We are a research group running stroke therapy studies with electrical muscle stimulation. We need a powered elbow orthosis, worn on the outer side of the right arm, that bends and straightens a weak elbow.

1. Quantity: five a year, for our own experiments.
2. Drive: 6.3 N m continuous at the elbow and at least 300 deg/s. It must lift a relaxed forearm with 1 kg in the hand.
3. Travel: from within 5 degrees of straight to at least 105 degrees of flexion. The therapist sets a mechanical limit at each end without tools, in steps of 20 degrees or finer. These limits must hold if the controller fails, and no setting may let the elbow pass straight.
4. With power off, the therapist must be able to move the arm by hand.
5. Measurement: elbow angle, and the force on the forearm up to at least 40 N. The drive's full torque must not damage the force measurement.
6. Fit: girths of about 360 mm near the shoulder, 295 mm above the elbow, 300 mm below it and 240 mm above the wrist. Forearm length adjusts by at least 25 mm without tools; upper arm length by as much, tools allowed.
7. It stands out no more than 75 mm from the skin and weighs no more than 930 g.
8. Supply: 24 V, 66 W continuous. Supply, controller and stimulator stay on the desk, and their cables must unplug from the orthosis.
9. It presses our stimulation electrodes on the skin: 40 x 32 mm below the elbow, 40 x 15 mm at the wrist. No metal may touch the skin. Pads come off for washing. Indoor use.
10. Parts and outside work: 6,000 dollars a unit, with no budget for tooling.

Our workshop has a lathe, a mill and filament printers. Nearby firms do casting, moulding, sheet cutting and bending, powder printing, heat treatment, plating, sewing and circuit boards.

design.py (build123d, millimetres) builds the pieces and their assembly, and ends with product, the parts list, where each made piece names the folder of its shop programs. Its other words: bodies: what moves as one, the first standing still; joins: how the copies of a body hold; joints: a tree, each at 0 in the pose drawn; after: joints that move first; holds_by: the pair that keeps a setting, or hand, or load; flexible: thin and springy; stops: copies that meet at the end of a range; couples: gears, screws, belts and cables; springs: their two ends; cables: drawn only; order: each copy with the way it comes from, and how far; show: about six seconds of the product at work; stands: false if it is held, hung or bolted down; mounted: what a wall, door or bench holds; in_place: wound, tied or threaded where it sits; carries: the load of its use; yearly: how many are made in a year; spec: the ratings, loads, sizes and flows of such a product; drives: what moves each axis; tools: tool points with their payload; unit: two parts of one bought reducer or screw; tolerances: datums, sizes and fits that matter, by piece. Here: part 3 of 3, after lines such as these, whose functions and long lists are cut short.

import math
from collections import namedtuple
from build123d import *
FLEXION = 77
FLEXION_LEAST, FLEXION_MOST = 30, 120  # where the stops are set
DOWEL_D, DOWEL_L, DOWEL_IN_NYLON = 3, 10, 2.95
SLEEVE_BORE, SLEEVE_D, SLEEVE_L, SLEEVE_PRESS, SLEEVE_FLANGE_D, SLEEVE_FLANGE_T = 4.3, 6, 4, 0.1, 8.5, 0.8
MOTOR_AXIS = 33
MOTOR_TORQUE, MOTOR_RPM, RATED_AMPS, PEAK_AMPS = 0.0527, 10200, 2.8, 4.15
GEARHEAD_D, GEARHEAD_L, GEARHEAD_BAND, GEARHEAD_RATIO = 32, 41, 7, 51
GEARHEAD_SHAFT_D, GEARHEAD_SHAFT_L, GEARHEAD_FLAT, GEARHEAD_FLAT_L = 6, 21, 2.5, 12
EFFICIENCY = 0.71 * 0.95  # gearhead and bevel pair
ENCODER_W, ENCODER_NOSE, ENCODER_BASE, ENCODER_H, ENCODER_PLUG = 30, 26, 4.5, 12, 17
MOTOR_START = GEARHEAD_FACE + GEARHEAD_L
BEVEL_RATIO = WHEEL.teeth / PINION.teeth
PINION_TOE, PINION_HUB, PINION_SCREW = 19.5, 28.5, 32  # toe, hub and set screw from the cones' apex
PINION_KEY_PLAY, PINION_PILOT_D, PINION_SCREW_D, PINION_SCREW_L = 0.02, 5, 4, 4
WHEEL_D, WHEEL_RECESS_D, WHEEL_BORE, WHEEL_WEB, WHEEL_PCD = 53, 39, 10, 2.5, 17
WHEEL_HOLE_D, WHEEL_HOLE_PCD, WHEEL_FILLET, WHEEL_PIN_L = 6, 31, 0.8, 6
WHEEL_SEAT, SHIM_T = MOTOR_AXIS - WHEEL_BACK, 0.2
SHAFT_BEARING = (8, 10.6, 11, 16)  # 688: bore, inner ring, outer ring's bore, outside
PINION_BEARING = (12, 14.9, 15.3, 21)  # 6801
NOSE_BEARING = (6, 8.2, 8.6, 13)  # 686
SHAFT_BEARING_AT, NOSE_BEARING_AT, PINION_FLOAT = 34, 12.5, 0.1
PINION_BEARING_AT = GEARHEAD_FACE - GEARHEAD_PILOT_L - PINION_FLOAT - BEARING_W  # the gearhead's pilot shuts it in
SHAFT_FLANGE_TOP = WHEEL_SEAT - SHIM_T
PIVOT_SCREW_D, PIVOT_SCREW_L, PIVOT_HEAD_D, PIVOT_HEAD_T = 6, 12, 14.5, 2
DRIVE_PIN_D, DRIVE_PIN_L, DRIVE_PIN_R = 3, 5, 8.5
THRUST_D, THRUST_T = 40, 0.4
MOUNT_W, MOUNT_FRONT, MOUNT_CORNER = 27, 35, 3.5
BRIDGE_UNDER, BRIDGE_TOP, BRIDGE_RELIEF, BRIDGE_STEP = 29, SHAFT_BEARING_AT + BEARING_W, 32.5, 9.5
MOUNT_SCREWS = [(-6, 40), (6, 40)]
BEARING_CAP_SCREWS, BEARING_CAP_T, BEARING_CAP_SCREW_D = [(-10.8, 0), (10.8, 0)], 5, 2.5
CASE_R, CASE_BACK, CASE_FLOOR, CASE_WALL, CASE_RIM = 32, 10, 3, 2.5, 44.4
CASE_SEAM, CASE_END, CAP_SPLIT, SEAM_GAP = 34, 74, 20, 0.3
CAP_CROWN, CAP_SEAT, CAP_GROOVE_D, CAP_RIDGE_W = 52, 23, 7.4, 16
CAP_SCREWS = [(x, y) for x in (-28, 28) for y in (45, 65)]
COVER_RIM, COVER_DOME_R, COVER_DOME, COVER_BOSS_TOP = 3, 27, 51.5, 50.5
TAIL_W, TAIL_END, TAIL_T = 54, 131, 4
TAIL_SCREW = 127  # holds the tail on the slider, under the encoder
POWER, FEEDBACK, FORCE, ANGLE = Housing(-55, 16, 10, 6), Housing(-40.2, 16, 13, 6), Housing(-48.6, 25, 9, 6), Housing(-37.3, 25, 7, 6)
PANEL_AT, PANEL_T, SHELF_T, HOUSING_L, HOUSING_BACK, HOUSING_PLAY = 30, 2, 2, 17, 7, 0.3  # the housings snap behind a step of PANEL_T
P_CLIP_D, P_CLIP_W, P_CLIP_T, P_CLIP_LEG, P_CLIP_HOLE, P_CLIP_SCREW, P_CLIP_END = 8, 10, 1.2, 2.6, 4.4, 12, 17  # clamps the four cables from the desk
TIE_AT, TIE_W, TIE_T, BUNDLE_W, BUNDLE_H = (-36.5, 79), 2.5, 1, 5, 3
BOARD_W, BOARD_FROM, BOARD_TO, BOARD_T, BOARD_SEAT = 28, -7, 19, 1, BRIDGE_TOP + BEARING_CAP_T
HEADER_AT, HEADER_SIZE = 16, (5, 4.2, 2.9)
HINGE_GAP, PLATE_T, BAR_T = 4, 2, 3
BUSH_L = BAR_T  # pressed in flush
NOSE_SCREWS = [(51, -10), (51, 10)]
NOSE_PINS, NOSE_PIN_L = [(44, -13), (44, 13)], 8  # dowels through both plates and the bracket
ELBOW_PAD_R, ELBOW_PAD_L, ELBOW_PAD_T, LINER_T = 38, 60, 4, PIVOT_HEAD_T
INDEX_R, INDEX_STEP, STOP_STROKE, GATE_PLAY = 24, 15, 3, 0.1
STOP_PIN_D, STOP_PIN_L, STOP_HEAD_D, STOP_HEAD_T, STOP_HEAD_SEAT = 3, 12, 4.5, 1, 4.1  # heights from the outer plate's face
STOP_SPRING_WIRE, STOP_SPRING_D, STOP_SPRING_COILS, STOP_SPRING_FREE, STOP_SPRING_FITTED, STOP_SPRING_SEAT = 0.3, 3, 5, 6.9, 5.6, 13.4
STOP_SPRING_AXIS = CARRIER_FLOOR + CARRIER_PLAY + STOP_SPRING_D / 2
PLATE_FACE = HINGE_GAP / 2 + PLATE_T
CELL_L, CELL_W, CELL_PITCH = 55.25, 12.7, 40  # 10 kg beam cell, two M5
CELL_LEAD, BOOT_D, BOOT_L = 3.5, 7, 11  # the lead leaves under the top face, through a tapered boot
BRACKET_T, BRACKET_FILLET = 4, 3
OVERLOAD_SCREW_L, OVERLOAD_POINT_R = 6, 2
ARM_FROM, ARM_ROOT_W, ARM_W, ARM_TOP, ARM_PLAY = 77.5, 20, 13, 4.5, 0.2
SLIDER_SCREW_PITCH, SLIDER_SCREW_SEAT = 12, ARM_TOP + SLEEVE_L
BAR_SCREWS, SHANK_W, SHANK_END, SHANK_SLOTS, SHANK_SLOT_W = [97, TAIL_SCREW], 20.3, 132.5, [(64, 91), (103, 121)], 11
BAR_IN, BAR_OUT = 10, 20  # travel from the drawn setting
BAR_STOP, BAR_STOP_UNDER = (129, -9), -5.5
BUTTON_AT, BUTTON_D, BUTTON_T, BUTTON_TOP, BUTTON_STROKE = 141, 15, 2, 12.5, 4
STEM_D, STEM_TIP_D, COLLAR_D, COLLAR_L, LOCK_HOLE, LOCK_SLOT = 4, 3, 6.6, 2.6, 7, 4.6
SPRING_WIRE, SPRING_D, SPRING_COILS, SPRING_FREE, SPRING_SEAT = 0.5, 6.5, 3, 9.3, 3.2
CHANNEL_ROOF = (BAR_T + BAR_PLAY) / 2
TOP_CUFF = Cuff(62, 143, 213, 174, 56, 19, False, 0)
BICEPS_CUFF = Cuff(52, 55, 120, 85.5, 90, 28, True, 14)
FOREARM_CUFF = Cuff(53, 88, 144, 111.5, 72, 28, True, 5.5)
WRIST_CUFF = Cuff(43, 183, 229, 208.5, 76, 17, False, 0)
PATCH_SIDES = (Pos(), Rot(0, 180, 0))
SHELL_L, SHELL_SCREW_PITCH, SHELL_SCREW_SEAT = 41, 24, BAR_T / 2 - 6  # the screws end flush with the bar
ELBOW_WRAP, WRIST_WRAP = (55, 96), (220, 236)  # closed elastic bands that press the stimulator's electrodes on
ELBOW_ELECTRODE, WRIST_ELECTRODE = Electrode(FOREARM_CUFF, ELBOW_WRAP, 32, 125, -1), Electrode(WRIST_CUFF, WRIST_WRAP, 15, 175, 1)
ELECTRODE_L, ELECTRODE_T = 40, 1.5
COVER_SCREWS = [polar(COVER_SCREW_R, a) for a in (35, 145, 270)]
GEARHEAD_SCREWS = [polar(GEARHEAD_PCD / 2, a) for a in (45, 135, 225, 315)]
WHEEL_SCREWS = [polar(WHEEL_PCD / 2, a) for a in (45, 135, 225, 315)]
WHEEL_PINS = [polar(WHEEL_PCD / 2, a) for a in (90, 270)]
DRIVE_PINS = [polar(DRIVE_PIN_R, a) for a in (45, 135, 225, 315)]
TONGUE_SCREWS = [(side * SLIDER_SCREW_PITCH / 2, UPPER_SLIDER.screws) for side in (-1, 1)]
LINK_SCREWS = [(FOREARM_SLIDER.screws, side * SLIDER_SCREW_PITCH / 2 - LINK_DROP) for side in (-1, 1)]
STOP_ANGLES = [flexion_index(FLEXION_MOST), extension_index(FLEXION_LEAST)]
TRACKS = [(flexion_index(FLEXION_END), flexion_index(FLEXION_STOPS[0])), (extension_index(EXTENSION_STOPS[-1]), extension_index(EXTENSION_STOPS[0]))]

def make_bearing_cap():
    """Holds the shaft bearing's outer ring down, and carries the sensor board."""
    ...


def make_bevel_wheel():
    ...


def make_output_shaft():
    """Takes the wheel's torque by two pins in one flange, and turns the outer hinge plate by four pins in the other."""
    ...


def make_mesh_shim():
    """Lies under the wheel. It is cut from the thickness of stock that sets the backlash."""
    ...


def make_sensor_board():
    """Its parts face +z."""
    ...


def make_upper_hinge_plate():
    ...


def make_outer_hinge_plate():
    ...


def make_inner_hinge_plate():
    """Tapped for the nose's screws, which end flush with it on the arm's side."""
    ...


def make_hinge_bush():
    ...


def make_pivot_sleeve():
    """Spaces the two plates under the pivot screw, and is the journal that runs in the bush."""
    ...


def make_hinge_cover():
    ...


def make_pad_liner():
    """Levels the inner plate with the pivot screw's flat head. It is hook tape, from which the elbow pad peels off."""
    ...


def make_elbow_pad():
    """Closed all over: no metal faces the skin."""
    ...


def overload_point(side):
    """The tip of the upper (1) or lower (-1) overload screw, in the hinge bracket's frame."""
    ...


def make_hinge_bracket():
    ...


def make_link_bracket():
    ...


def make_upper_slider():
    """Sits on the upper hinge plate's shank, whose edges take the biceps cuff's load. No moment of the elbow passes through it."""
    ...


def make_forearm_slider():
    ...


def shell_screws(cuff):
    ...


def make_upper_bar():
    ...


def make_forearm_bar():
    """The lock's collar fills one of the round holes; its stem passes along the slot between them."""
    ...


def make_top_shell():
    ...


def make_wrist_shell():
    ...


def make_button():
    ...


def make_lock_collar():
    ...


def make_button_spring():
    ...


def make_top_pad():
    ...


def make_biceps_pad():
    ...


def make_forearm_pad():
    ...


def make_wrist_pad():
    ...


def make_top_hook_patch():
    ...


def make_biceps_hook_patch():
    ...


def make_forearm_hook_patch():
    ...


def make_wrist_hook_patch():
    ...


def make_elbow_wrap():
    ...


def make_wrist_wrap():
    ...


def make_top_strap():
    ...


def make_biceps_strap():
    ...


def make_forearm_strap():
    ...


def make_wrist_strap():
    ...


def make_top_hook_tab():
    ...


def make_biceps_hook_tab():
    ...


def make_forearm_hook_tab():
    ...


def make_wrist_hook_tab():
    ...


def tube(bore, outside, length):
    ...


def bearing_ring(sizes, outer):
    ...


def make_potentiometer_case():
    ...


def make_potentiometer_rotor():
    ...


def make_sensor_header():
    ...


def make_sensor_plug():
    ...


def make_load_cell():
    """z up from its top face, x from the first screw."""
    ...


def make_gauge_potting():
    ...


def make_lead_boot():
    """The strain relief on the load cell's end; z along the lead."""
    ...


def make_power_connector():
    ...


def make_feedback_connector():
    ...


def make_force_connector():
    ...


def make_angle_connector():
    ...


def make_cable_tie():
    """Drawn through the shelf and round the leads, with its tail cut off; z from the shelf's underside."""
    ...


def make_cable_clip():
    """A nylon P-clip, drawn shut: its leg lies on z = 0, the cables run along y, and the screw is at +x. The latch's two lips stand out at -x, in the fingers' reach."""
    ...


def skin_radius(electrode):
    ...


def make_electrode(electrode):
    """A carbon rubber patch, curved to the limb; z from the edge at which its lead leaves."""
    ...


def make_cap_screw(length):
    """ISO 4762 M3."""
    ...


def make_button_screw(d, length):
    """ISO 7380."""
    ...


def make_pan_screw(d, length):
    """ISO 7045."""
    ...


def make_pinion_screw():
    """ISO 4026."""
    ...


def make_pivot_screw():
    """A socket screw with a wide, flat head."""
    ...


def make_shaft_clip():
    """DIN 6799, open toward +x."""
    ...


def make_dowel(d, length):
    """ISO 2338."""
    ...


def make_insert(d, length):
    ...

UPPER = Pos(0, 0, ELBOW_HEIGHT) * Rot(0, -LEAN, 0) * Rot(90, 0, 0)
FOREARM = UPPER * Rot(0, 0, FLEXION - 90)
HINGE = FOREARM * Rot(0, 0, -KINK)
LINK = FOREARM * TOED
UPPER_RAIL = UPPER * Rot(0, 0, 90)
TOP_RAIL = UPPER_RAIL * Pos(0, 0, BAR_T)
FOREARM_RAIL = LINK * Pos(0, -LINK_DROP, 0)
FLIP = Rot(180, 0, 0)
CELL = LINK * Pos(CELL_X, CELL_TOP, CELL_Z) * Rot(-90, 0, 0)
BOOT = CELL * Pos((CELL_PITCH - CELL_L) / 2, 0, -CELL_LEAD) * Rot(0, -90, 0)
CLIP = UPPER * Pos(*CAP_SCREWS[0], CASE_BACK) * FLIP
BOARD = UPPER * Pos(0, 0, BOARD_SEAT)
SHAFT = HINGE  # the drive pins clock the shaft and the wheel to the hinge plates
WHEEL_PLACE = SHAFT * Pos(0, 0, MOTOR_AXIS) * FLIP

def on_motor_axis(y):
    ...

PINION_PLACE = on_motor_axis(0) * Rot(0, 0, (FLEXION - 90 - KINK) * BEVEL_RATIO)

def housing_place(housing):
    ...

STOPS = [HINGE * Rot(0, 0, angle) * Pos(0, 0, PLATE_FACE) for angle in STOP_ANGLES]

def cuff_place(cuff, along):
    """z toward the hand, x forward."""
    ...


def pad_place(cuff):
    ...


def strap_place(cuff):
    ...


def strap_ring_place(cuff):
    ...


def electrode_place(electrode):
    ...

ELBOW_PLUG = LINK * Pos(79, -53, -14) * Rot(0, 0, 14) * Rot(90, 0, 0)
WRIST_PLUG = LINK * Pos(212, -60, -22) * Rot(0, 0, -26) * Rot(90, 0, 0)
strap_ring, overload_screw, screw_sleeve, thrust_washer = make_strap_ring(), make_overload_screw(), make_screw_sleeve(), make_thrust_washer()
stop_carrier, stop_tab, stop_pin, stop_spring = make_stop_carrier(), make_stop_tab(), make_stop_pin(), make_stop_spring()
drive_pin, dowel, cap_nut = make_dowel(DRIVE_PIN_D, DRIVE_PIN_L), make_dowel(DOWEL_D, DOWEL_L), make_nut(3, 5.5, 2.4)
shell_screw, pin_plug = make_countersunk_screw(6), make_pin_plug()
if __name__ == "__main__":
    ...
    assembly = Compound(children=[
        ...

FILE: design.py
        PINION_PLACE * Pos(GEARHEAD_FLAT + PINION_SCREW_L, 0, PINION_SCREW) * Rot(0, 90, 0) * make_pinion_screw(),  # Pinion screw-1
        on_motor_axis(NOSE_BEARING_AT) * bearing_ring(NOSE_BEARING, False),  # Nose bearing inner ring-1
        on_motor_axis(NOSE_BEARING_AT) * bearing_ring(NOSE_BEARING, True),  # Nose bearing outer ring-1
        on_motor_axis(PINION_BEARING_AT) * bearing_ring(PINION_BEARING, False),  # Pinion bearing inner ring-1
        on_motor_axis(PINION_BEARING_AT) * bearing_ring(PINION_BEARING, True),  # Pinion bearing outer ring-1
        *[on_motor_axis(MOUNT_FRONT) * Pos(x, y) * FLIP * make_cap_screw(14) for x, y in GEARHEAD_SCREWS],  # Gearhead screw
        WHEEL_PLACE * make_bevel_wheel(),  # Bevel wheel-1
        SHAFT * make_output_shaft(),  # Output shaft-1
        *[SHAFT * Pos(x, y, WHEEL_SEAT + WHEEL_WEB) * make_cap_screw(6) for x, y in WHEEL_SCREWS],  # Wheel screw
        *[SHAFT * Pos(x, y, WHEEL_SEAT + WHEEL_WEB - WHEEL_PIN_L) * make_dowel(DRIVE_PIN_D, WHEEL_PIN_L) for x, y in WHEEL_PINS],  # Wheel pin
        SHAFT * Pos(0, 0, SHAFT_FLANGE_TOP) * make_mesh_shim(),  # Mesh shim-1
        UPPER * Pos(0, 0, SHAFT_BEARING_AT) * bearing_ring(SHAFT_BEARING, False),  # Shaft bearing inner ring-1
        UPPER * Pos(0, 0, SHAFT_BEARING_AT) * bearing_ring(SHAFT_BEARING, True),  # Shaft bearing outer ring-1
        UPPER * Pos(0, 0, BRIDGE_TOP) * make_shaft_clip(),  # Shaft clip-1
        UPPER * Pos(0, 0, BRIDGE_TOP) * make_bearing_cap(),  # Bearing cap-1
        BOARD * make_sensor_board(),  # Sensor board-1
        BOARD * Pos(0, 0, BOARD_T) * make_potentiometer_case(),  # Potentiometer case-1
        SHAFT * Pos(0, 0, BOARD_SEAT + BOARD_T) * make_potentiometer_rotor(),  # Potentiometer rotor-1
        BOARD * Pos(0, HEADER_AT, BOARD_T) * make_sensor_header(),  # Sensor header-1
        BOARD * Pos(0, HEADER_AT, BOARD_T) * make_sensor_plug(),  # Sensor plug-1
        *[BOARD * Pos(x, y, BOARD_T) * make_pan_screw(BEARING_CAP_SCREW_D, 12) for x, y in BEARING_CAP_SCREWS],  # Board screw
        *[UPPER * Pos(x, y, CASE_RIM) * make_insert(3, 5) for x, y in COVER_SCREWS],  # Cover insert
        UPPER * Pos(0, TAIL_SCREW, CASE_BACK) * make_insert(3, 5),  # Cover insert-4
        *[UPPER * Pos(x, y, CASE_RIM + COVER_RIM) * make_cap_screw(8) for x, y in COVER_SCREWS],  # Cover screw
        UPPER * Pos(0, TAIL_SCREW, CASE_BACK + TAIL_T) * make_cap_screw(8),  # Cover screw-4
        *[UPPER * Pos(x, y, CAP_SEAT) * make_pan_screw(3, 25) for x, y in CAP_SCREWS],  # Cap screw
        *[UPPER * Pos(x, y, CASE_BACK + 0.6) * Rot(0, 0, 30) * cap_nut for x, y in CAP_SCREWS],  # Cap nut
        CLIP * Pos(-P_CLIP_SCREW, 0) * make_cable_clip(),  # Cable clip-1
        CLIP * Pos(0, 0, P_CLIP_LEG) * tube(3.2, 7, 0.5),  # Clip washer-1
        CLIP * Pos(0, 0, P_CLIP_LEG + 0.5) * cap_nut,  # Cap nut-5
        *[UPPER * Pos(x, y, CASE_BACK) * FLIP * make_insert(4, 6) for x, y in TONGUE_SCREWS],  # Tail insert
        housing_place(POWER) * make_power_connector(),  # Power connector-1
        housing_place(FEEDBACK) * make_feedback_connector(),  # Feedback connector-1
        housing_place(FORCE) * make_force_connector(),  # Force connector-1
        housing_place(ANGLE) * make_angle_connector(),  # Angle connector-1
        UPPER * Pos(*TIE_AT, CASE_BACK) * make_cable_tie(),  # Cable tie-1
        UPPER * Pos(0, 0, -BAR_T / 2) * make_upper_hinge_plate(),  # Upper hinge plate-1
        UPPER * Pos(0, 0, -BUSH_L / 2) * make_hinge_bush(),  # Hinge bush-1
        HINGE * Pos(0, 0, HINGE_GAP / 2) * FLIP * make_pivot_sleeve(),  # Pivot sleeve-1
        *[HINGE * side * Pos(0, 0, HINGE_GAP / 2 - THRUST_T) * thrust_washer for side in (Pos(), FLIP)],  # Thrust washer
        *[SHAFT * Pos(x, y, HINGE_GAP / 2 + 0.2) * drive_pin for x, y in DRIVE_PINS],  # Drive pin
        HINGE * Pos(0, 0, HINGE_GAP / 2) * make_outer_hinge_plate(),  # Outer hinge plate-1
        HINGE * Pos(0, 0, -PLATE_FACE) * make_inner_hinge_plate(),  # Inner hinge plate-1
        HINGE * Pos(0, 0, PLATE_FACE) * make_hinge_cover(),  # Hinge cover-1
        *[place * stop_carrier for place in STOPS],  # Stop carrier
        *[place * stop_tab for place in STOPS],  # Stop tab
        *[place * Pos(INDEX_R, 0, STOP_HEAD_SEAT) * stop_pin for place in STOPS],  # Stop pin
        *[place * Pos(STOP_SPRING_SEAT, 0, STOP_SPRING_AXIS) * Rot(0, 90, 0) * stop_spring for place in STOPS],  # Stop spring
        *[HINGE * Pos(x, y, -NOSE_PIN_L / 2) * make_dowel(DOWEL_D, NOSE_PIN_L) for x, y in NOSE_PINS],  # Nose pin
        *[HINGE * Pos(x, y, PLATE_FACE) * screw_sleeve for x, y in NOSE_SCREWS],  # Screw sleeve
        *[LINK * Pos(x, y, ARM_TOP) * screw_sleeve for x, y in LINK_SCREWS],  # Screw sleeve
        *[HINGE * Pos(x, y, PLATE_FACE + SLEEVE_L) * make_button_screw(4, 12) for x, y in NOSE_SCREWS],  # Brace screw
        *[LINK * Pos(x, y, SLIDER_SCREW_SEAT) * make_button_screw(4, 10) for x, y in LINK_SCREWS],  # Link screw
        *[UPPER * Pos(x, y, -BAR_T / 2) * FLIP * make_button_screw(4, 16) for x, y in TONGUE_SCREWS],  # Casing screw
        *[UPPER * Pos(0, y, -BAR_T / 2) * FLIP * make_button_screw(4, 6) for y in BAR_SCREWS],  # Bar screw
        HINGE * Pos(0, 0, -PLATE_FACE) * FLIP * make_pivot_screw(),  # Pivot screw-1
        *[UPPER * Pos(x, y, -BAR_T / 2) * FLIP * make_button_screw(4, 12) for x, y in MOUNT_SCREWS],  # Mount screw

        HINGE * Pos(0, 0, -PLATE_FACE - LINER_T) * make_pad_liner(),  # Pad liner-1
        HINGE * Pos(0, 0, -PLATE_FACE - LINER_T - ELBOW_PAD_T) * make_elbow_pad(),  # Elbow pad-1
        FOREARM * make_hinge_bracket(),  # Hinge bracket-1
        LINK * make_link_bracket(),  # Link bracket-1
        CELL * make_load_cell(),  # Load cell-1
        CELL * make_gauge_potting(),  # Gauge potting-1
        BOOT * make_lead_boot(),  # Lead boot-1
        *[CELL * Pos(x, 0, BRACKET_T) * make_button_screw(5, 30) for x in (0, CELL_PITCH)],  # Cell screw
        *[FOREARM * Pos(overload_point(side)) * Rot(-90 * side, 0, 0) * overload_screw for side in (1, -1)],  # Overload screw
        UPPER_RAIL * make_upper_slider(),  # Upper slider-1
        TOP_RAIL * Pos(0, 0, -BAR_T / 2) * make_upper_bar(),  # Upper bar-1
        TOP_RAIL * make_top_shell(),  # Top shell-1
        FOREARM_RAIL * make_forearm_slider(),  # Forearm slider-1
        FOREARM_RAIL * Pos(0, 0, -BAR_T / 2) * make_forearm_bar(),  # Forearm bar-1
        FOREARM_RAIL * Pos(*BAR_STOP, BAR_STOP_UNDER) * dowel,  # Dowel-3
        FOREARM_RAIL * make_wrist_shell(),  # Wrist shell-1
        *[TOP_RAIL * Pos(x, y, SHELL_SCREW_SEAT) * FLIP * shell_screw for x, y in shell_screws(TOP_CUFF)],  # Shell screw
        *[FOREARM_RAIL * Pos(x, y, SHELL_SCREW_SEAT) * FLIP * shell_screw for x, y in shell_screws(WRIST_CUFF)],  # Shell screw
        FOREARM_RAIL * Pos(BUTTON_AT, 0) * make_button(),  # Button-1
        FOREARM_RAIL * Pos(BUTTON_AT, 0, CHANNEL_ROOF - COLLAR_L) * make_lock_collar(),  # Lock collar-1
        FOREARM_RAIL * Pos(BUTTON_AT, 0, SPRING_SEAT) * make_button_spring(),  # Button spring-1
        *[strap_place(TOP_CUFF) * side * make_top_hook_patch() for side in PATCH_SIDES],  # Top hook patch
        *[strap_place(BICEPS_CUFF) * side * make_biceps_hook_patch() for side in PATCH_SIDES],  # Biceps hook patch
        *[strap_place(FOREARM_CUFF) * side * make_forearm_hook_patch() for side in PATCH_SIDES],  # Forearm hook patch
        *[strap_place(WRIST_CUFF) * side * make_wrist_hook_patch() for side in PATCH_SIDES],  # Wrist hook patch
        pad_place(TOP_CUFF) * make_top_pad(),  # Top pad-1
        pad_place(BICEPS_CUFF) * make_biceps_pad(),  # Biceps pad-1
        pad_place(FOREARM_CUFF) * make_forearm_pad(),  # Forearm pad-1
        pad_place(WRIST_CUFF) * make_wrist_pad(),  # Wrist pad-1
        strap_place(TOP_CUFF) * make_top_strap(),  # Top strap-1
        strap_place(BICEPS_CUFF) * make_biceps_strap(),  # Biceps strap-1
        strap_place(FOREARM_CUFF) * make_forearm_strap(),  # Forearm strap-1
        strap_place(WRIST_CUFF) * make_wrist_strap(),  # Wrist strap-1
        strap_place(TOP_CUFF) * make_top_hook_tab(),  # Top hook tab-1
        strap_place(BICEPS_CUFF) * make_biceps_hook_tab(),  # Biceps hook tab-1
        strap_place(FOREARM_CUFF) * make_forearm_hook_tab(),  # Forearm hook tab-1
        strap_place(WRIST_CUFF) * make_wrist_hook_tab(),  # Wrist hook tab-1
        *[strap_ring_place(cuff) * strap_ring for cuff in (TOP_CUFF, BICEPS_CUFF, FOREARM_CUFF, WRIST_CUFF)],  # Strap ring
        cuff_place(FOREARM_CUFF, sum(ELBOW_WRAP) / 2) * make_elbow_wrap(),  # Elbow wrap-1
        cuff_place(WRIST_CUFF, sum(WRIST_WRAP) / 2) * make_wrist_wrap(),  # Wrist wrap-1
        electrode_place(ELBOW_ELECTRODE) * make_electrode(ELBOW_ELECTRODE),  # Elbow electrode-1
        electrode_place(WRIST_ELECTRODE) * make_electrode(WRIST_ELECTRODE),  # Wrist electrode-1
        *[place * pin_plug for place in (ELBOW_PLUG, WRIST_PLUG)],  # Electrode plug
    ])


def point(frame, *at):
    return [round(v, 3) for v in (frame * Pos(*at)).position]


def way(frame, *along):
    return [round(v, 6) for v in (frame * Pos(*along)).position - frame.position]


def made(name, material, finish, **more):
    return {name: {"folder": name.lower().replace(" ", "_"), "material": material, "finish": finish, **more}}


def copies(name, *numbers):
    return [f"{name}-{n}" for n in numbers]


def put(names, side, travel=40):
    """One step of the order: the copies come from that side."""
    return {"put": [names] if isinstance(names, str) else names, "from": side, "travel": travel}


def cable(d, colour, *stations):
    """Each station: a body, a frame and a point in it, and the direction there where it matters."""
    return {"d": d, "finish": colour, "through": [[body, point(frame, *at), *(way(frame, *v) for v in along)] for body, frame, at, *along in stations]}


def on_upper_arm(*points):
    return [("upper arm", UPPER, at) for at in points]


def through_tie(x, z):
    """Where a lead lies in the bundle: x from its middle, z from the shelf."""
    return ("upper arm", UPPER, (TIE_AT[0] + x, TIE_AT[1], CASE_BACK + SHELF_T + z), (0, -1, 0))


def into_housing(housing, x=0):
    """The last run of a lead, down into the back of its own housing."""
    return [("upper arm", UPPER, (housing.x + x, PANEL_AT + HOUSING_BACK + y, housing.z), (0, -1, 0)) for y in (5, 0)]


def phase_core(side):
    """One of the motor's three phases: a loop behind the motor, then down through the tie."""
    step = 1.4 * side
    loop = [(-40, 118 + step, 30), (-54 - step, 119 + step, 29), (-57 - step, 111, 27), (-41, 104 - step, 24), (-35 - step, 93, 18)]
    return [("upper arm", UPPER, (-22, 114 + step, 30), (-1, 0, 0)), *on_upper_arm(*loop), through_tie(-step, 2.3), *into_housing(POWER, -3 * side)]


def sensor_core(side):
    """One core of the angle sensor's ribbon: out of the ridge, round the gearhead and down behind the casing."""
    pitch = 0.85 * side
    tunnel = [(pitch, HEADER_AT + 4, BOARD_SEAT + BOARD_T + HEADER_SIZE[2] / 2), (pitch, CASE_SEAM + 1, 52.6), (pitch, CASE_END, 51.2)]
    loop = [(-9 + pitch / 2, 81 + pitch, 51), (-26, 82 + pitch, 48), (-40 - pitch / 2, 77 + pitch, 44), (-44 - pitch, 65, 37), (-41 - pitch, 55, 28)]
    return [*(("upper arm", UPPER, at, (0, 1, 0)) for at in tunnel), *on_upper_arm(*loop), *into_housing(ANGLE, -pitch)]


def pigtail(body, electrode):
    """Out of the electrode, and round the edge of its wrap."""
    place, radius, side = electrode_place(electrode), skin_radius(electrode), electrode.lead_side
    return [(body, place, (radius - ELECTRODE_T / 2, 0, 0), (0, 0, side)), (body, place, (radius + 8, 0, 0), (0, -0.3, -side))]


OUT, IN = way(UPPER, 0, 0, 1), way(UPPER, 0, 0, -1)
UP_ARM, DOWN_ARM = way(UPPER, 0, 1, 0), way(UPPER, 0, -1, 0)
LINK_OUT, LINK_IN, LINK_UP, LINK_DOWN, TO_WRIST = way(LINK, 0, 0, 1), way(LINK, 0, 0, -1), way(LINK, 0, 1, 0), way(LINK, 0, -1, 0), way(LINK, 1, 0, 0)
GEARMOTOR = "brushless planetary gearmotor 24 V 56 W, 40 mm motor 52.7 mNm 10200 rpm with Hall sensors, 32 mm gearhead 51:1, encoder 500 counts 3 channels"
POTENTIOMETER = "rotary position sensor, hollow-shaft potentiometer 10 kohm 5 V, 11 x 11 x 2.1, D bore 4"
LOAD_CELL = "beam load cell 10 kg, full bridge 5 V, 55.25 x 12.7 x 12.7, 2 x M5"
IVORY, CHARCOAL, ANODISED = "#f1eee0 plastic", "#34353a plastic", "#1b1b1d anodised"
RATED_TORQUE = MOTOR_TORQUE * GEARHEAD_RATIO * BEVEL_RATIO * EFFICIENCY
CONNECTORS = [f"{name} connector-1" for name in ("Power", "Feedback", "Force", "Angle")]
CUFFS = {"Top": ("Top shell-1", 1), "Biceps": ("Upper slider-1", 2), "Forearm": ("Forearm slider-1", 3), "Wrist": ("Wrist shell-1", 4)}
# Each range stop: its number, the setting that is drawn, its track, and where the elbow stands while it is moved
RANGE_STOPS = {"flexion": (1, STOP_ANGLES[0], TRACKS[0], {"elbow": FLEXION_LEAST - FLEXION}), "extension": (2, STOP_ANGLES[1], TRACKS[1], {})}


def cuff_copies(name):
    return [f"{name} pad-1", f"{name} strap-1", f"{name} hook tab-1", f"Strap ring-{CUFFS[name][1]}", *copies(f"{name} hook patch", 1, 2)]


product = {
    "name": "Powered elbow orthosis",
    "yearly": 5,
    "pieces": {
        **made("Casing base", "ABS", IVORY),
        **made("Gearhead cap", "ABS", IVORY),
        **made("Gear cover", "ABS", IVORY),
        **made("Gearhead mount", "aluminium 6061-T6", "aluminium"),
        **made("Bearing cap", "PA12", CHARCOAL),
        **made("Bevel pinion", "alloy steel 42CrMo4", "steel"),
        **made("Bevel wheel", "alloy steel 42CrMo4", "steel"),
        **made("Output shaft", "alloy steel 42CrMo4", "blackened steel"),
        **made("Mesh shim", "stainless steel 304", "stainless steel"),
        **made("Sensor board", "FR4", "green plastic"),
        **made("Upper hinge plate", "aluminium 7075-T6", "aluminium"),
        **made("Outer hinge plate", "aluminium 7075-T6", "aluminium"),
        **made("Inner hinge plate", "aluminium 7075-T6", "aluminium"),
        **made("Hinge bush", "phosphor bronze", "bronze"),
        **made("Pivot sleeve", "alloy steel 42CrMo4", "steel"),
        **made("Thrust washer", "acetal (POM)", "white plastic"),
        **made("Screw sleeve", "aluminium 7075-T6", "aluminium"),
        **made("Hinge cover", "PA12", CHARCOAL),
        **made("Stop carrier", "PA12", CHARCOAL),
        **made("Stop tab", "PA12", "#d9dfe3 plastic"),
        **made("Stop spring", "stainless steel 304", "stainless steel"),
        **made("Hinge bracket", "aluminium 7075-T6", "aluminium"),
        **made("Link bracket", "aluminium 7075-T6", "aluminium"),
        **made("Upper slider", "PA12", CHARCOAL),
        **made("Forearm slider", "PA12", CHARCOAL),
        **made("Top shell", "PA12", CHARCOAL),
        **made("Wrist shell", "PA12", CHARCOAL),
        **made("Strap ring", "PA12", CHARCOAL),
        **made("Upper bar", "aluminium 6061-T6", ANODISED),
        **made("Forearm bar", "aluminium 6061-T6", ANODISED),
        **made("Button", "aluminium 6061-T6", ANODISED),
        **made("Lock collar", "stainless steel 303", "stainless steel"),
        **made("Button spring", "stainless steel 304", "stainless steel"),
        **made("Pad liner", "fabric", "#17181c fabric"),
        **made("Elbow pad", "foam", "#17181c foam"),
        **{k: v for name in CUFFS for k, v in {**made(f"{name} pad", "foam", "#17181c foam"), **made(f"{name} strap", "fabric", "#1f1e1e fabric"), **made(f"{name} hook tab", "fabric", "#3b3c3e fabric"),
                                         **made(f"{name} hook patch", "fabric", "#3b3c3e fabric")}.items()},
        **made("Elbow wrap", "fabric", "white fabric"),
        **made("Wrist wrap", "fabric", "white fabric"),
        "Motor stator": {"bought": GEARMOTOR, "material": "stainless steel 304", "finish": "stainless steel", "grams": 130},
        "Motor rotor": {"bought": GEARMOTOR, "material": "steel C45", "finish": "steel", "grams": 45},
        "Gearhead case": {"bought": GEARMOTOR, "material": "steel C45", "finish": "blackened steel", "grams": 105,
                          "threads": [{"male": False, "d": 3, "pitch": 0.5, "from": [x, y, 0], "to": [x, y, 5.5]} for x, y in GEARHEAD_SCREWS]},
        "Gearhead output": {"bought": GEARMOTOR, "material": "steel C45", "finish": "steel", "grams": 85},
        "Encoder base": {"bought": GEARMOTOR, "material": "PBT-GF30", "finish": "black plastic", "grams": 8},
        "Encoder cover": {"bought": GEARMOTOR, "material": "aluminium 6061-T6", "finish": "aluminium", "grams": 7},
        "Encoder plug": {"bought": "keyed crimp plug, 5-way, 2.54 mm pitch", "material": "PA6", "finish": "white plastic", "grams": 1},
        "Potentiometer case": {"bought": POTENTIOMETER, "material": "PBT-GF30", "finish": "black plastic", "grams": 0.3},
        "Potentiometer rotor": {"bought": POTENTIOMETER, "material": "PBT-GF30", "finish": "white plastic", "grams": 0.1},
        "Sensor header": {"bought": "JST SH header SM03B-SRSS-TB, 3-way", "material": "PA6", "finish": "white plastic", "grams": 0.1},
        "Sensor plug": {"bought": "JST SH plug SHR-03V-S, 3-way", "material": "PA6", "finish": "white plastic", "grams": 0.1},
        "Load cell": {"bought": LOAD_CELL, "material": "aluminium 7075-T6", "finish": "aluminium", "grams": 18,
                      "threads": [{"male": False, "d": 5, "pitch": 0.8, "from": [x, 0, 0], "to": [x, 0, -CELL_W]} for x in (0, CELL_PITCH)]},
        "Gauge potting": {"bought": LOAD_CELL, "material": "silicone", "finish": "white plastic", "grams": 0.3},
        "Lead boot": {"bought": LOAD_CELL, "material": "silicone", "finish": "#8d8f92 plastic", "grams": 0.2},
        **{f"{name} connector": {"bought": f"keyed crimp housing with contacts, snap-in panel mount, {size}", "material": "PA6", "finish": "black plastic", "grams": grams} for name, size, grams in (
            ("Power", "3-way, 3 mm pitch, 8 A a contact", 1.1), ("Feedback", "10-way, 2 mm pitch, 2 A a contact", 1.4), ("Force", "6-way, 2 mm pitch, gold contacts", 0.9), ("Angle", "4-way, 2 mm pitch, gold contacts", 0.7))},
        "Cable tie": {"bought": "cable tie 2.5 x 100, nylon, 80 N", "material": "PA6", "finish": "black plastic", "grams": 0.3, "flexible": True},
        "Cable clip": {"bought": "nylon P-clip 8 mm with a latch that opens by hand, 10 wide, hole 4.4", "material": "PA6", "finish": "black plastic", "grams": 0.7, "flexible": True},
        "Elbow electrode": {"bought": "self-adhesive stimulation electrode 40 x 32, conductive carbon rubber, with pigtail", "material": "silicone", "finish": "light grey plastic", "grams": 2},
        "Wrist electrode": {"bought": "self-adhesive stimulation electrode 40 x 15, conductive carbon rubber, with pigtail", "material": "silicone", "finish": "light grey plastic", "grams": 1},
        "Electrode plug": {"bought": "electrode lead plug and socket, 2 mm pin", "material": "PVC", "finish": "#e2402a plastic", "grams": 1.2},
        "Shaft bearing inner ring": {"bought": "BEARING 688"},
        "Shaft bearing outer ring": {"bought": "BEARING 688"},
        "Pinion bearing inner ring": {"bought": "BEARING 6801"},
        "Pinion bearing outer ring": {"bought": "BEARING 6801"},
        "Nose bearing inner ring": {"bought": "BEARING 686"},
        "Nose bearing outer ring": {"bought": "BEARING 686"},
        "Pinion screw": {"bought": "ISO4026 M4x4"},
        "Shaft clip": {"bought": "DIN6799 6"},
        "Dowel": {"bought": "ISO2338 3x10"},
        "Nose pin": {"bought": "ISO2338 3x8"},
        "Wheel pin": {"bought": "ISO2338 3x6"},
        "Stop pin": {"bought": "hardened dowel pin with head, 3 h6 x 12, head 4.5 x 1, 58 HRC", "material": "bearing steel 100Cr6", "finish": "steel", "grams": 0.8},
        "Overload screw": {"bought": "socket set screw M3 x 6 with round point, 45H", "material": "alloy steel 42CrMo4", "finish": "blackened steel", "grams": 0.25,
                           "threads": [{"male": True, "d": 3, "pitch": 0.5, "from": [0, 0, OVERLOAD_SCREW_L], "to": [0, 0, 0]}]},
        "Gearhead screw": {"bought": "ISO4762 M3x14"},
        "Wheel screw": {"bought": "ISO4762 M3x6"},
        "Cover screw": {"bought": "ISO4762 M3x8", "finish": "blackened steel"},
        "Cover insert": {"bought": "INSERT M3x5"},
        "Board screw": {"bought": "ISO7045 M2.5x12"},
        "Cap screw": {"bought": "ISO7045 M3x25", "finish": "stainless steel"},
        "Cap nut": {"bought": "ISO4032 M3"},
        "Tail insert": {"bought": "INSERT M4x6"},
        "Drive pin": {"bought": "ISO2338 3x5"},
        "Clip washer": {"bought": "ISO7089 M3"},
        "Brace screw": {"bought": "ISO7380 M4x12", "finish": "stainless steel"},
        "Link screw": {"bought": "ISO7380 M4x10", "finish": "stainless steel"},
        "Casing screw": {"bought": "ISO7380 M4x16"},
        "Bar screw": {"bought": "ISO7380 M4x6"},
        "Pivot screw": {"bought": "socket screw M6 x 12 with wide flat head 14.5 x 2, 10.9, zinc plated", "material": "alloy steel 42CrMo4", "finish": "zinc steel", "grams": 4.5,
                        "threads": [{"male": True, "d": PIVOT_SCREW_D, "pitch": 1, "from": [0, 0, 0], "to": [0, 0, -PIVOT_SCREW_L]}]},
        "Mount screw": {"bought": "ISO7380 M4x12"},
        "Cell screw": {"bought": "ISO7380 M5x30", "finish": "stainless steel"},
        "Shell screw": {"bought": "ISO10642 M3x6"},
    },
    "bodies": {
        "upper arm": ["Casing base-1"],
        "forearm": ["Output shaft-1", "Mesh shim-1", "Bevel wheel-1", *copies("Wheel screw", 1, 2, 3, 4), *copies("Wheel pin", 1, 2), "Shaft bearing inner ring-1", "Shaft clip-1", "Potentiometer rotor-1",
                    *copies("Drive pin", 1, 2, 3, 4), "Outer hinge plate-1", "Inner hinge plate-1", "Pivot sleeve-1", *copies("Thrust washer", 1, 2), "Pivot screw-1", "Hinge cover-1",
                    *copies("Nose pin", 1, 2), *copies("Screw sleeve", 1, 2, 3, 4), *copies("Brace screw", 1, 2), *copies("Link screw", 1, 2), "Pad liner-1", "Elbow pad-1",
                    "Hinge bracket-1", "Link bracket-1", "Load cell-1", "Gauge potting-1", "Lead boot-1", *copies("Cell screw", 1, 2), *copies("Overload screw", 1, 2),
                    "Forearm slider-1", "Dowel-3", "Button spring-1", *cuff_copies("Forearm"), "Elbow wrap-1", "Elbow electrode-1", "Electrode plug-1"],
        "wrist": ["Forearm bar-1", "Wrist shell-1", *copies("Shell screw", 3, 4), *cuff_copies("Wrist"), "Wrist wrap-1", "Wrist electrode-1", "Electrode plug-2"],
        "button": ["Button-1", "Lock collar-1"],
        "pinion": ["Bevel pinion-1", "Pinion screw-1", "Gearhead output-1", "Pinion bearing inner ring-1", "Nose bearing inner ring-1"],
        "rotor": ["Motor rotor-1"],
        **{body: parts for name, (n, *_) in RANGE_STOPS.items() for body, parts in (
            (f"{name} carrier", [f"Stop carrier-{n}", f"Stop spring-{n}"]), (f"{name} tab", [f"Stop tab-{n}", f"Stop pin-{n}"]))},
    },
    "joins": [
        *[[name, "Gearhead mount-1", "press"] for name in ("Shaft bearing outer ring-1", "Nose bearing outer ring-1", *copies("Dowel", 1, 2))],
        ["Pinion bearing inner ring-1", "Bevel pinion-1", "press"],
        *[[insert, "Casing base-1", "press"] for insert in [*copies("Cover insert", 1, 2, 3), *copies("Tail insert", 1, 2)]], ["Cover insert-4", "Upper slider-1", "press"],
        *[[f"Stop pin-{n}", f"Stop tab-{n}", "press"] for n in (1, 2)],
        *[[pin, "Output shaft-1", "press"] for pin in [*copies("Drive pin", 1, 2, 3, 4), *copies("Wheel pin", 1, 2)]],
        *[[pin, "Hinge bracket-1", "press"] for pin in copies("Nose pin", 1, 2)],
        *[[f"Screw sleeve-{n}", "Hinge cover-1" if n < 3 else "Forearm slider-1", "press"] for n in (1, 2, 3, 4)],
        *[[name, "Casing base-1", "snap"] for name in CONNECTORS], ["Cable tie-1", "Casing base-1", "tie"],
        ["Dowel-3", "Forearm slider-1", "press"],
        ["Hinge bush-1", "Upper hinge plate-1", "press"], ["Lock collar-1", "Button-1", "press"],
        ["Gauge potting-1", "Load cell-1", "glue"], ["Lead boot-1", "Load cell-1", "glue"],
        ["Potentiometer case-1", "Sensor board-1", "solder"], ["Sensor header-1", "Sensor board-1", "solder"],
        ["Sensor plug-1", "Sensor header-1", "press"], ["Encoder plug-1", "Encoder base-1", "press"],
        # "glue" stands for hook tape too: the pads cling to it and peel off
        ["Pad liner-1", "Inner hinge plate-1", "glue"], ["Elbow pad-1", "Pad liner-1", "glue"],
        *[join for name, (shell, ring) in CUFFS.items() for join in (
            *[[f"{name} hook patch-{n}", on, "glue"] for n in (1, 2) for on in (shell, f"{name} pad-1")], [f"{name} strap-1", f"{name} pad-1", "tie"], [f"{name} hook tab-1", f"{name} strap-1", "sew"], [f"Strap ring-{ring}", f"{name} strap-1", "sew"])],
        ["Elbow wrap-1", "Forearm pad-1", "glue"], ["Wrist wrap-1", "Wrist pad-1", "glue"],
        ["Elbow electrode-1", "Elbow wrap-1", "glue"], ["Wrist electrode-1", "Wrist wrap-1", "glue"],
    ],
    "joints": [
        # The stops are set to 30 and 120 degrees; at their tracks' ends the hinge runs from 0 to 130. From 117 on, the two soft cuffs touch and give with the arm's flesh.
        {"name": "elbow", "type": "hinge", "on": "upper arm", "moves": "forearm", "at": point(UPPER, 0, 0, 0), "axis": OUT, "range": [FLEXION_LEAST - FLEXION, FLEXION_MOST - FLEXION]},
        {"name": "pinion", "type": "hinge", "on": "upper arm", "moves": "pinion", "at": point(UPPER, 0, PINION_BEARING_AT, MOTOR_AXIS), "axis": UP_ARM},
        {"name": "rotor", "type": "hinge", "on": "upper arm", "moves": "rotor", "at": point(UPPER, 0, MOTOR_START, MOTOR_AXIS), "axis": UP_ARM},
        {"name": "button", "type": "slide", "on": "forearm", "moves": "button", "at": point(FOREARM_RAIL, BUTTON_AT, 0, SPRING_SEAT), "axis": LINK_IN, "range": [0, BUTTON_STROKE]},
        {"name": "forearm length", "type": "slide", "on": "forearm", "moves": "wrist", "at": point(FOREARM_RAIL, BUTTON_AT, 0, 0), "axis": TO_WRIST,
         "range": [-BAR_IN, BAR_OUT], "after": {"button": BUTTON_STROKE}, "holds_by": ["Lock collar-1", "Forearm bar-1"]},
        *[joint for (name, (n, angle, track, elbow)), place in zip(RANGE_STOPS.items(), STOPS) for joint in (
            {"name": f"{name} stop", "type": "hinge", "on": "forearm", "moves": f"{name} carrier", "at": point(place, 0, 0, 0), "axis": OUT, "range": [end - angle for end in track],
             "after": {**elbow, f"{name} tab": STOP_STROKE}, "holds_by": [f"Stop pin-{n}", "Outer hinge plate-1"]},
            {"name": f"{name} tab", "type": "slide", "on": f"{name} carrier", "moves": f"{name} tab", "at": point(place, INDEX_R, 0, STOP_SPRING_AXIS), "axis": way(place, 1, 0, 0), "range": [0, STOP_STROKE]})],
    ],
    "stops": [
        {"joint": "elbow", "at": FLEXION_MOST - FLEXION, "between": ["Stop pin-1", "Upper hinge plate-1"]},
        {"joint": "elbow", "at": FLEXION_LEAST - FLEXION, "between": ["Stop pin-2", "Upper hinge plate-1"]},
        {"joint": "button", "at": 0, "between": ["Lock collar-1", "Forearm slider-1"]},
        {"joint": "button", "at": BUTTON_STROKE, "between": ["Button-1", "Forearm slider-1"]},
        {"joint": "forearm length", "at": -BAR_IN, "between": ["Forearm bar-1", "Dowel-3"]},
        {"joint": "forearm length", "at": BAR_OUT, "between": ["Forearm bar-1", "Dowel-3"]},
        *[{"joint": f"{name} tab", "at": at, "between": [f"Stop pin-{n}", "Outer hinge plate-1"]} for name, (n, *_) in RANGE_STOPS.items() for at in (0, STOP_STROKE)],
    ],
    "couples": [
        {"follows": "pinion", "drive": "elbow", "ratio": BEVEL_RATIO, "between": ["Bevel pinion-1", "Bevel wheel-1"]},
        {"follows": "rotor", "drive": "pinion", "ratio": GEARHEAD_RATIO, "between": ["Motor rotor-1", "Gearhead output-1"], "unit": True},
    ],
    "springs": [
        {"copy": "Button spring-1", "from": ["forearm", point(FOREARM_RAIL, BUTTON_AT, 0, SPRING_SEAT)], "to": ["button", point(FOREARM_RAIL, BUTTON_AT, 0, BUTTON_TOP - BUTTON_T)]},
        *[{"copy": f"Stop spring-{n}", "from": [f"{name} carrier", point(place, STOP_SPRING_SEAT + STOP_SPRING_FITTED, 0, STOP_SPRING_AXIS)],
           "to": [f"{name} tab", point(place, STOP_SPRING_SEAT, 0, STOP_SPRING_AXIS)]} for (name, (n, *_)), place in zip(RANGE_STOPS.items(), STOPS)],
    ],
    "drives": [{"joint": "elbow", "by": ["Motor stator-1", "Motor rotor-1"], "rated": round(RATED_TORQUE, 1), "peak": round(RATED_TORQUE * PEAK_AMPS / RATED_AMPS, 1),
                "speed": round(MOTOR_RPM * 6 / GEARHEAD_RATIO / BEVEL_RATIO), "brake": False}],
    "tools": [{"on": "Wrist shell-1", "at": point(strap_place(WRIST_CUFF), 0, 0, 0), "payload_kg": 1}],
    # Driver, supplies, bridge amplifier, stop button and stimulator stand on the desk; four cables run from there through the P-clip to the connector block.
    # 24 V, 5 A, from an isolated and fused medical supply through the latching stop button and a four-quadrant driver: three phases, 2.8 A rated and 4.15 A for seconds,
    # by the power connector and the red, white and black cores (0.5 mm2, PTFE). The controller slows the elbow to a stand 3 degrees short of each stop,
    # and takes the torque off when the load cell reads 80 N.
    # 5 V digital, 0.15 A, from the driver by the feedback connector: Hall sensors (5 cores, yellow lead) and encoder (5 cores, green lead).
    # 5 V analogue, 0.02 A, from the controller: the potentiometer (3 cores, ribbon) by the angle connector to an analogue input,
    # and the load cell (4 cores and a screen, long red lead) by the force connector and a screened cable of its own to the bridge amplifier.
    # The two electrode pigtails end in their red plugs; the stimulator is isolated from both rails. There is no brake and no fan.
    "cables": [
        *[cable(1.3, colour, *phase_core(side)) for side, colour in ((-1, "black plastic"), (0, "white plastic"), (1, "#b3201c plastic"))],
        cable(1.6, "#c79a3c plastic", ("upper arm", UPPER, (-22, 114, 36), (-1, 0, 0)), *on_upper_arm((-35, 112, 36), (-41, 103, 33), (-36, 94, 26), (-33.5, 87, 16)),
              through_tie(1.65, 0.8), *into_housing(FEEDBACK, 3)),
        cable(1.6, "#1f6b5c plastic", ("upper arm", UPPER, (-ENCODER_NOSE - ENCODER_PLUG, 127, MOTOR_AXIS), (-1, 0, 0)), *on_upper_arm((-52, 126, 29), (-53, 117, 19), (-42, 98, 14)),
              through_tie(0, 0.8), *into_housing(FEEDBACK, -3)),
        *[cable(0.8, colour, *sensor_core(side)) for side, colour in ((-1, "#c4524e plastic"), (0, "#d98c9c plastic"), (1, "white plastic"))],
        cable(1.6, "#c4524e plastic", *(("forearm", BOOT, (0, 0, z), (0, 0, 1)) for z in (0, BOOT_L)), ("forearm", FOREARM, (4, -57, 18)),
              *on_upper_arm((-44, -36, 18), (-68, 6, 19), (-98, 48, 20), (-99, 80, 20), (-76, 97, 21), (-54, 101, 22), (-42, 93, 17)), through_tie(-1.65, 0.8), *into_housing(FORCE)),
        cable(1.5, "white plastic", *pigtail("forearm", ELBOW_ELECTRODE), ("forearm", LINK, (72, -43, -14)), ("forearm", ELBOW_PLUG, (0, 0, 0), (0, 0, 1))),
        cable(1.5, "white plastic", *pigtail("wrist", WRIST_ELECTRODE), ("wrist", LINK, (228, -56, -31)), ("wrist", LINK, (219, -52, -19)), ("wrist", WRIST_PLUG, (0, 0, 0), (0, 0, 1))),
    ],
    # Pinned pieces are matched sets. They are clamped in line, and their pin holes are drilled and reamed through all to the press size;
    # they are then marked and parted, and the holes that slip over the pins are opened to H7
    "tolerances": {"together": [["Gearhead mount", "Upper hinge plate"], ["Output shaft", "Outer hinge plate"], ["Output shaft", "Bevel wheel"],
                                ["Hinge bracket", "Outer hinge plate"], ["Hinge bracket", "Inner hinge plate"]]},
    # Socket screws are grade 10.9 or A2-70. Those that go into metal are set with medium threadlocker, kept off the ABS; the upper bar's two go in dry, for the fitter to move.
    # The gears get a grease that ABS bears. The mesh is tried, and the shim chosen, before cap and cover go on.
    "order": [
        put("Output shaft-1", IN),
        put(copies("Drive pin", 1, 2, 3, 4), IN, 15),
        put(copies("Wheel pin", 1, 2), OUT, 40),
        put("Outer hinge plate-1", IN, 20),
        put("Pivot sleeve-1", IN, 15),
        put("Thrust washer-1", IN, 15),
        {"group": "upper plate", "steps": [put("Upper hinge plate-1", IN), put("Hinge bush-1", IN, 10)]},
        put("@upper plate", IN, 20),
        put("Thrust washer-2", IN, 15),
        {"group": "force sensor", "steps": [
            put(["Load cell-1", "Gauge potting-1", "Lead boot-1"], LINK_UP),
            {"group": "first bracket", "steps": [put("Hinge bracket-1", OUT), put(copies("Nose pin", 1, 2), OUT, 15)]},
            put("@first bracket", LINK_UP, 20),
            put("Link bracket-1", TO_WRIST, 30),
            put(copies("Cell screw", 1, 2), LINK_UP, 70),
            put("Overload screw-1", way(FOREARM, 0, 1, 0), 15),
            put("Overload screw-2", way(FOREARM, 0, -1, 0), 15)]},
        put("@force sensor", IN, 40),
        put("Inner hinge plate-1", IN, 30),
        put("Pivot screw-1", IN, 20),
        {"group": "cover", "steps": [put("Hinge cover-1", OUT), put(copies("Screw sleeve", 1, 2), OUT, 10)]},
        put("@cover", OUT, 60),
        put(copies("Brace screw", 1, 2), OUT, 30),
        *[step for n in (1, 2) for step in (
            {"group": f"stop {n}", "steps": [put(f"Stop tab-{n}", OUT), put(f"Stop pin-{n}", OUT, 20), put(f"Stop spring-{n}", IN, 10), put(f"Stop carrier-{n}", IN, 15)]}, put(f"@stop {n}", OUT, 20))],
        {"group": "upper rail", "steps": [put("Upper slider-1", OUT), put("Cover insert-4", OUT, 10)]},
        put("@upper rail", UP_ARM, 110),
        {"group": "top bar", "steps": [put("Upper bar-1", OUT), put("Top shell-1", IN, 20), put(copies("Shell screw", 1, 2), IN, 20)]},
        put("@top bar", UP_ARM, 70),
        put(copies("Bar screw", 1, 2), IN, 20),
        {"group": "casing", "steps": [put("Casing base-1", OUT), put(copies("Cover insert", 1, 2, 3), OUT, 15), put(copies("Tail insert", 1, 2), IN, 15)]},
        put("@casing", OUT, 60),
        put(copies("Casing screw", 1, 2), IN, 30),
        put("Cover screw-4", OUT, 20),
        put("Mesh shim-1", OUT),
        put("Bevel wheel-1", OUT),
        put(copies("Wheel screw", 1, 2, 3, 4), OUT),
        {"group": "motor", "steps": [
            put("Gearhead mount-1", OUT),
            put(copies("Dowel", 1, 2), IN, 15),
            put(["Shaft bearing outer ring-1", "Shaft bearing inner ring-1"], OUT, 15),
            put(["Nose bearing outer ring-1", "Nose bearing inner ring-1"], UP_ARM),
            {"group": "gearmotor", "steps": [
                put("Bevel pinion-1", DOWN_ARM),
                put(["Pinion bearing outer ring-1", "Pinion bearing inner ring-1"], UP_ARM, 15),
                put(["Gearhead case-1", "Gearhead output-1", "Motor stator-1", "Motor rotor-1", "Encoder base-1", "Encoder cover-1"], UP_ARM)]},
            put("@gearmotor", UP_ARM),
            put(copies("Gearhead screw", 1, 2, 3, 4), DOWN_ARM, 14.5),
            put("Pinion screw-1", way(PINION_PLACE, 1, 0, 0), 20)]},
        put("@motor", OUT, 60),
        put(copies("Mount screw", 1, 2), IN, 30),
        {"put": ["Shaft clip-1"], "path": [way(UPPER, -11, 0, 0), way(UPPER, 0, 0, 20)]},
        put("Bearing cap-1", OUT, 20),
        {"group": "sensor", "steps": [put("Sensor board-1", OUT), put(["Potentiometer case-1", "Potentiometer rotor-1"], OUT, 10), put("Sensor header-1", OUT, 10), put("Sensor plug-1", UP_ARM, 10)]},
        put("@sensor", OUT, 20),
        put(copies("Board screw", 1, 2), OUT, 20),
        put("Gear cover-1", OUT),
        put(copies("Cover screw", 1, 2, 3), OUT, 20),
        put("Gearhead cap-1", OUT),
        *[{"put": copies("Cap nut", *pair), "path": [way(UPPER, 0, 0, -5), way(UPPER, side * 40, 0, 0)]} for pair, side in (((1, 2), -1), ((3, 4), 1))],
        put(copies("Cap screw", 1, 2, 3, 4), OUT, 60),
        put("Cable clip-1", IN, 15),
        put("Clip washer-1", IN, 15),
        put("Cap nut-5", IN, 15),
        put("Encoder plug-1", way(UPPER, -1, 0, 0), 20),
        put(CONNECTORS, UP_ARM, 15),
        {"group": "forearm rail", "steps": [put("Forearm slider-1", LINK_OUT), put(copies("Screw sleeve", 3, 4), LINK_OUT, 10)]},
        put("@forearm rail", LINK_OUT),
        put(copies("Link screw", 1, 2), LINK_OUT, 30),
        {"group": "wrist bar", "steps": [put("Forearm bar-1", LINK_OUT), put("Wrist shell-1", LINK_IN, 20), put(copies("Shell screw", 3, 4), LINK_IN, 20)]},
        put("@wrist bar", TO_WRIST, 80),
        put("Dowel-3", LINK_IN, 20),
        put("Button spring-1", LINK_OUT, 20),
        put("Button-1", LINK_OUT, 25),
        put("Lock collar-1", LINK_IN, 20),
        {"put": ["Cable tie-1"], "in_place": "tied"},
        put("Pad liner-1", IN, 20),
        put("Elbow pad-1", IN, 20),
        put([*copies("Top hook patch", 1, 2), *copies("Biceps hook patch", 1, 2)], IN, 15),
        put([*copies("Forearm hook patch", 1, 2), *copies("Wrist hook patch", 1, 2)], LINK_IN, 15),
        put(["Top pad-1", "Biceps pad-1"], IN),
        put(["Forearm pad-1", "Wrist pad-1"], LINK_IN),
        {"put": ["Elbow wrap-1", "Wrist wrap-1"], "in_place": "wound"},
        put(["Elbow electrode-1", "Wrist electrode-1"], LINK_IN, 15),
        put(copies("Strap ring", 1, 2), way(UPPER, -1, 0, 0)),
        put(copies("Strap ring", 3, 4), LINK_DOWN),
        {"put": [f"{name} strap-1" for name in CUFFS], "in_place": "threaded"},
        {"put": [f"{name} hook tab-1" for name in CUFFS], "in_place": "wound"},
        put(copies("Electrode plug", 1, 2), LINK_DOWN),
    ],
    "show": [{"move": {"elbow": FLEXION_LEAST + 3 - FLEXION}, "seconds": 1.5}, {"move": {"elbow": FLEXION_MOST - 3 - FLEXION}, "seconds": 2.5}, {"move": {"elbow": -20}, "seconds": 1.4}, {"move": {"elbow": 0}, "seconds": 0.8}],
    "carries": [{"on": ["Forearm slider-1", "Wrist shell-1"], "newtons": 30}],
    "stands": False,
    "mounted": ["Upper slider-1", "Top shell-1"],
    "spec": {"grams": 930, "volts": 24, "watts": 66, "loads": [{"joint": "elbow", "newton_metres": round(RATED_TORQUE, 1)}]},
}
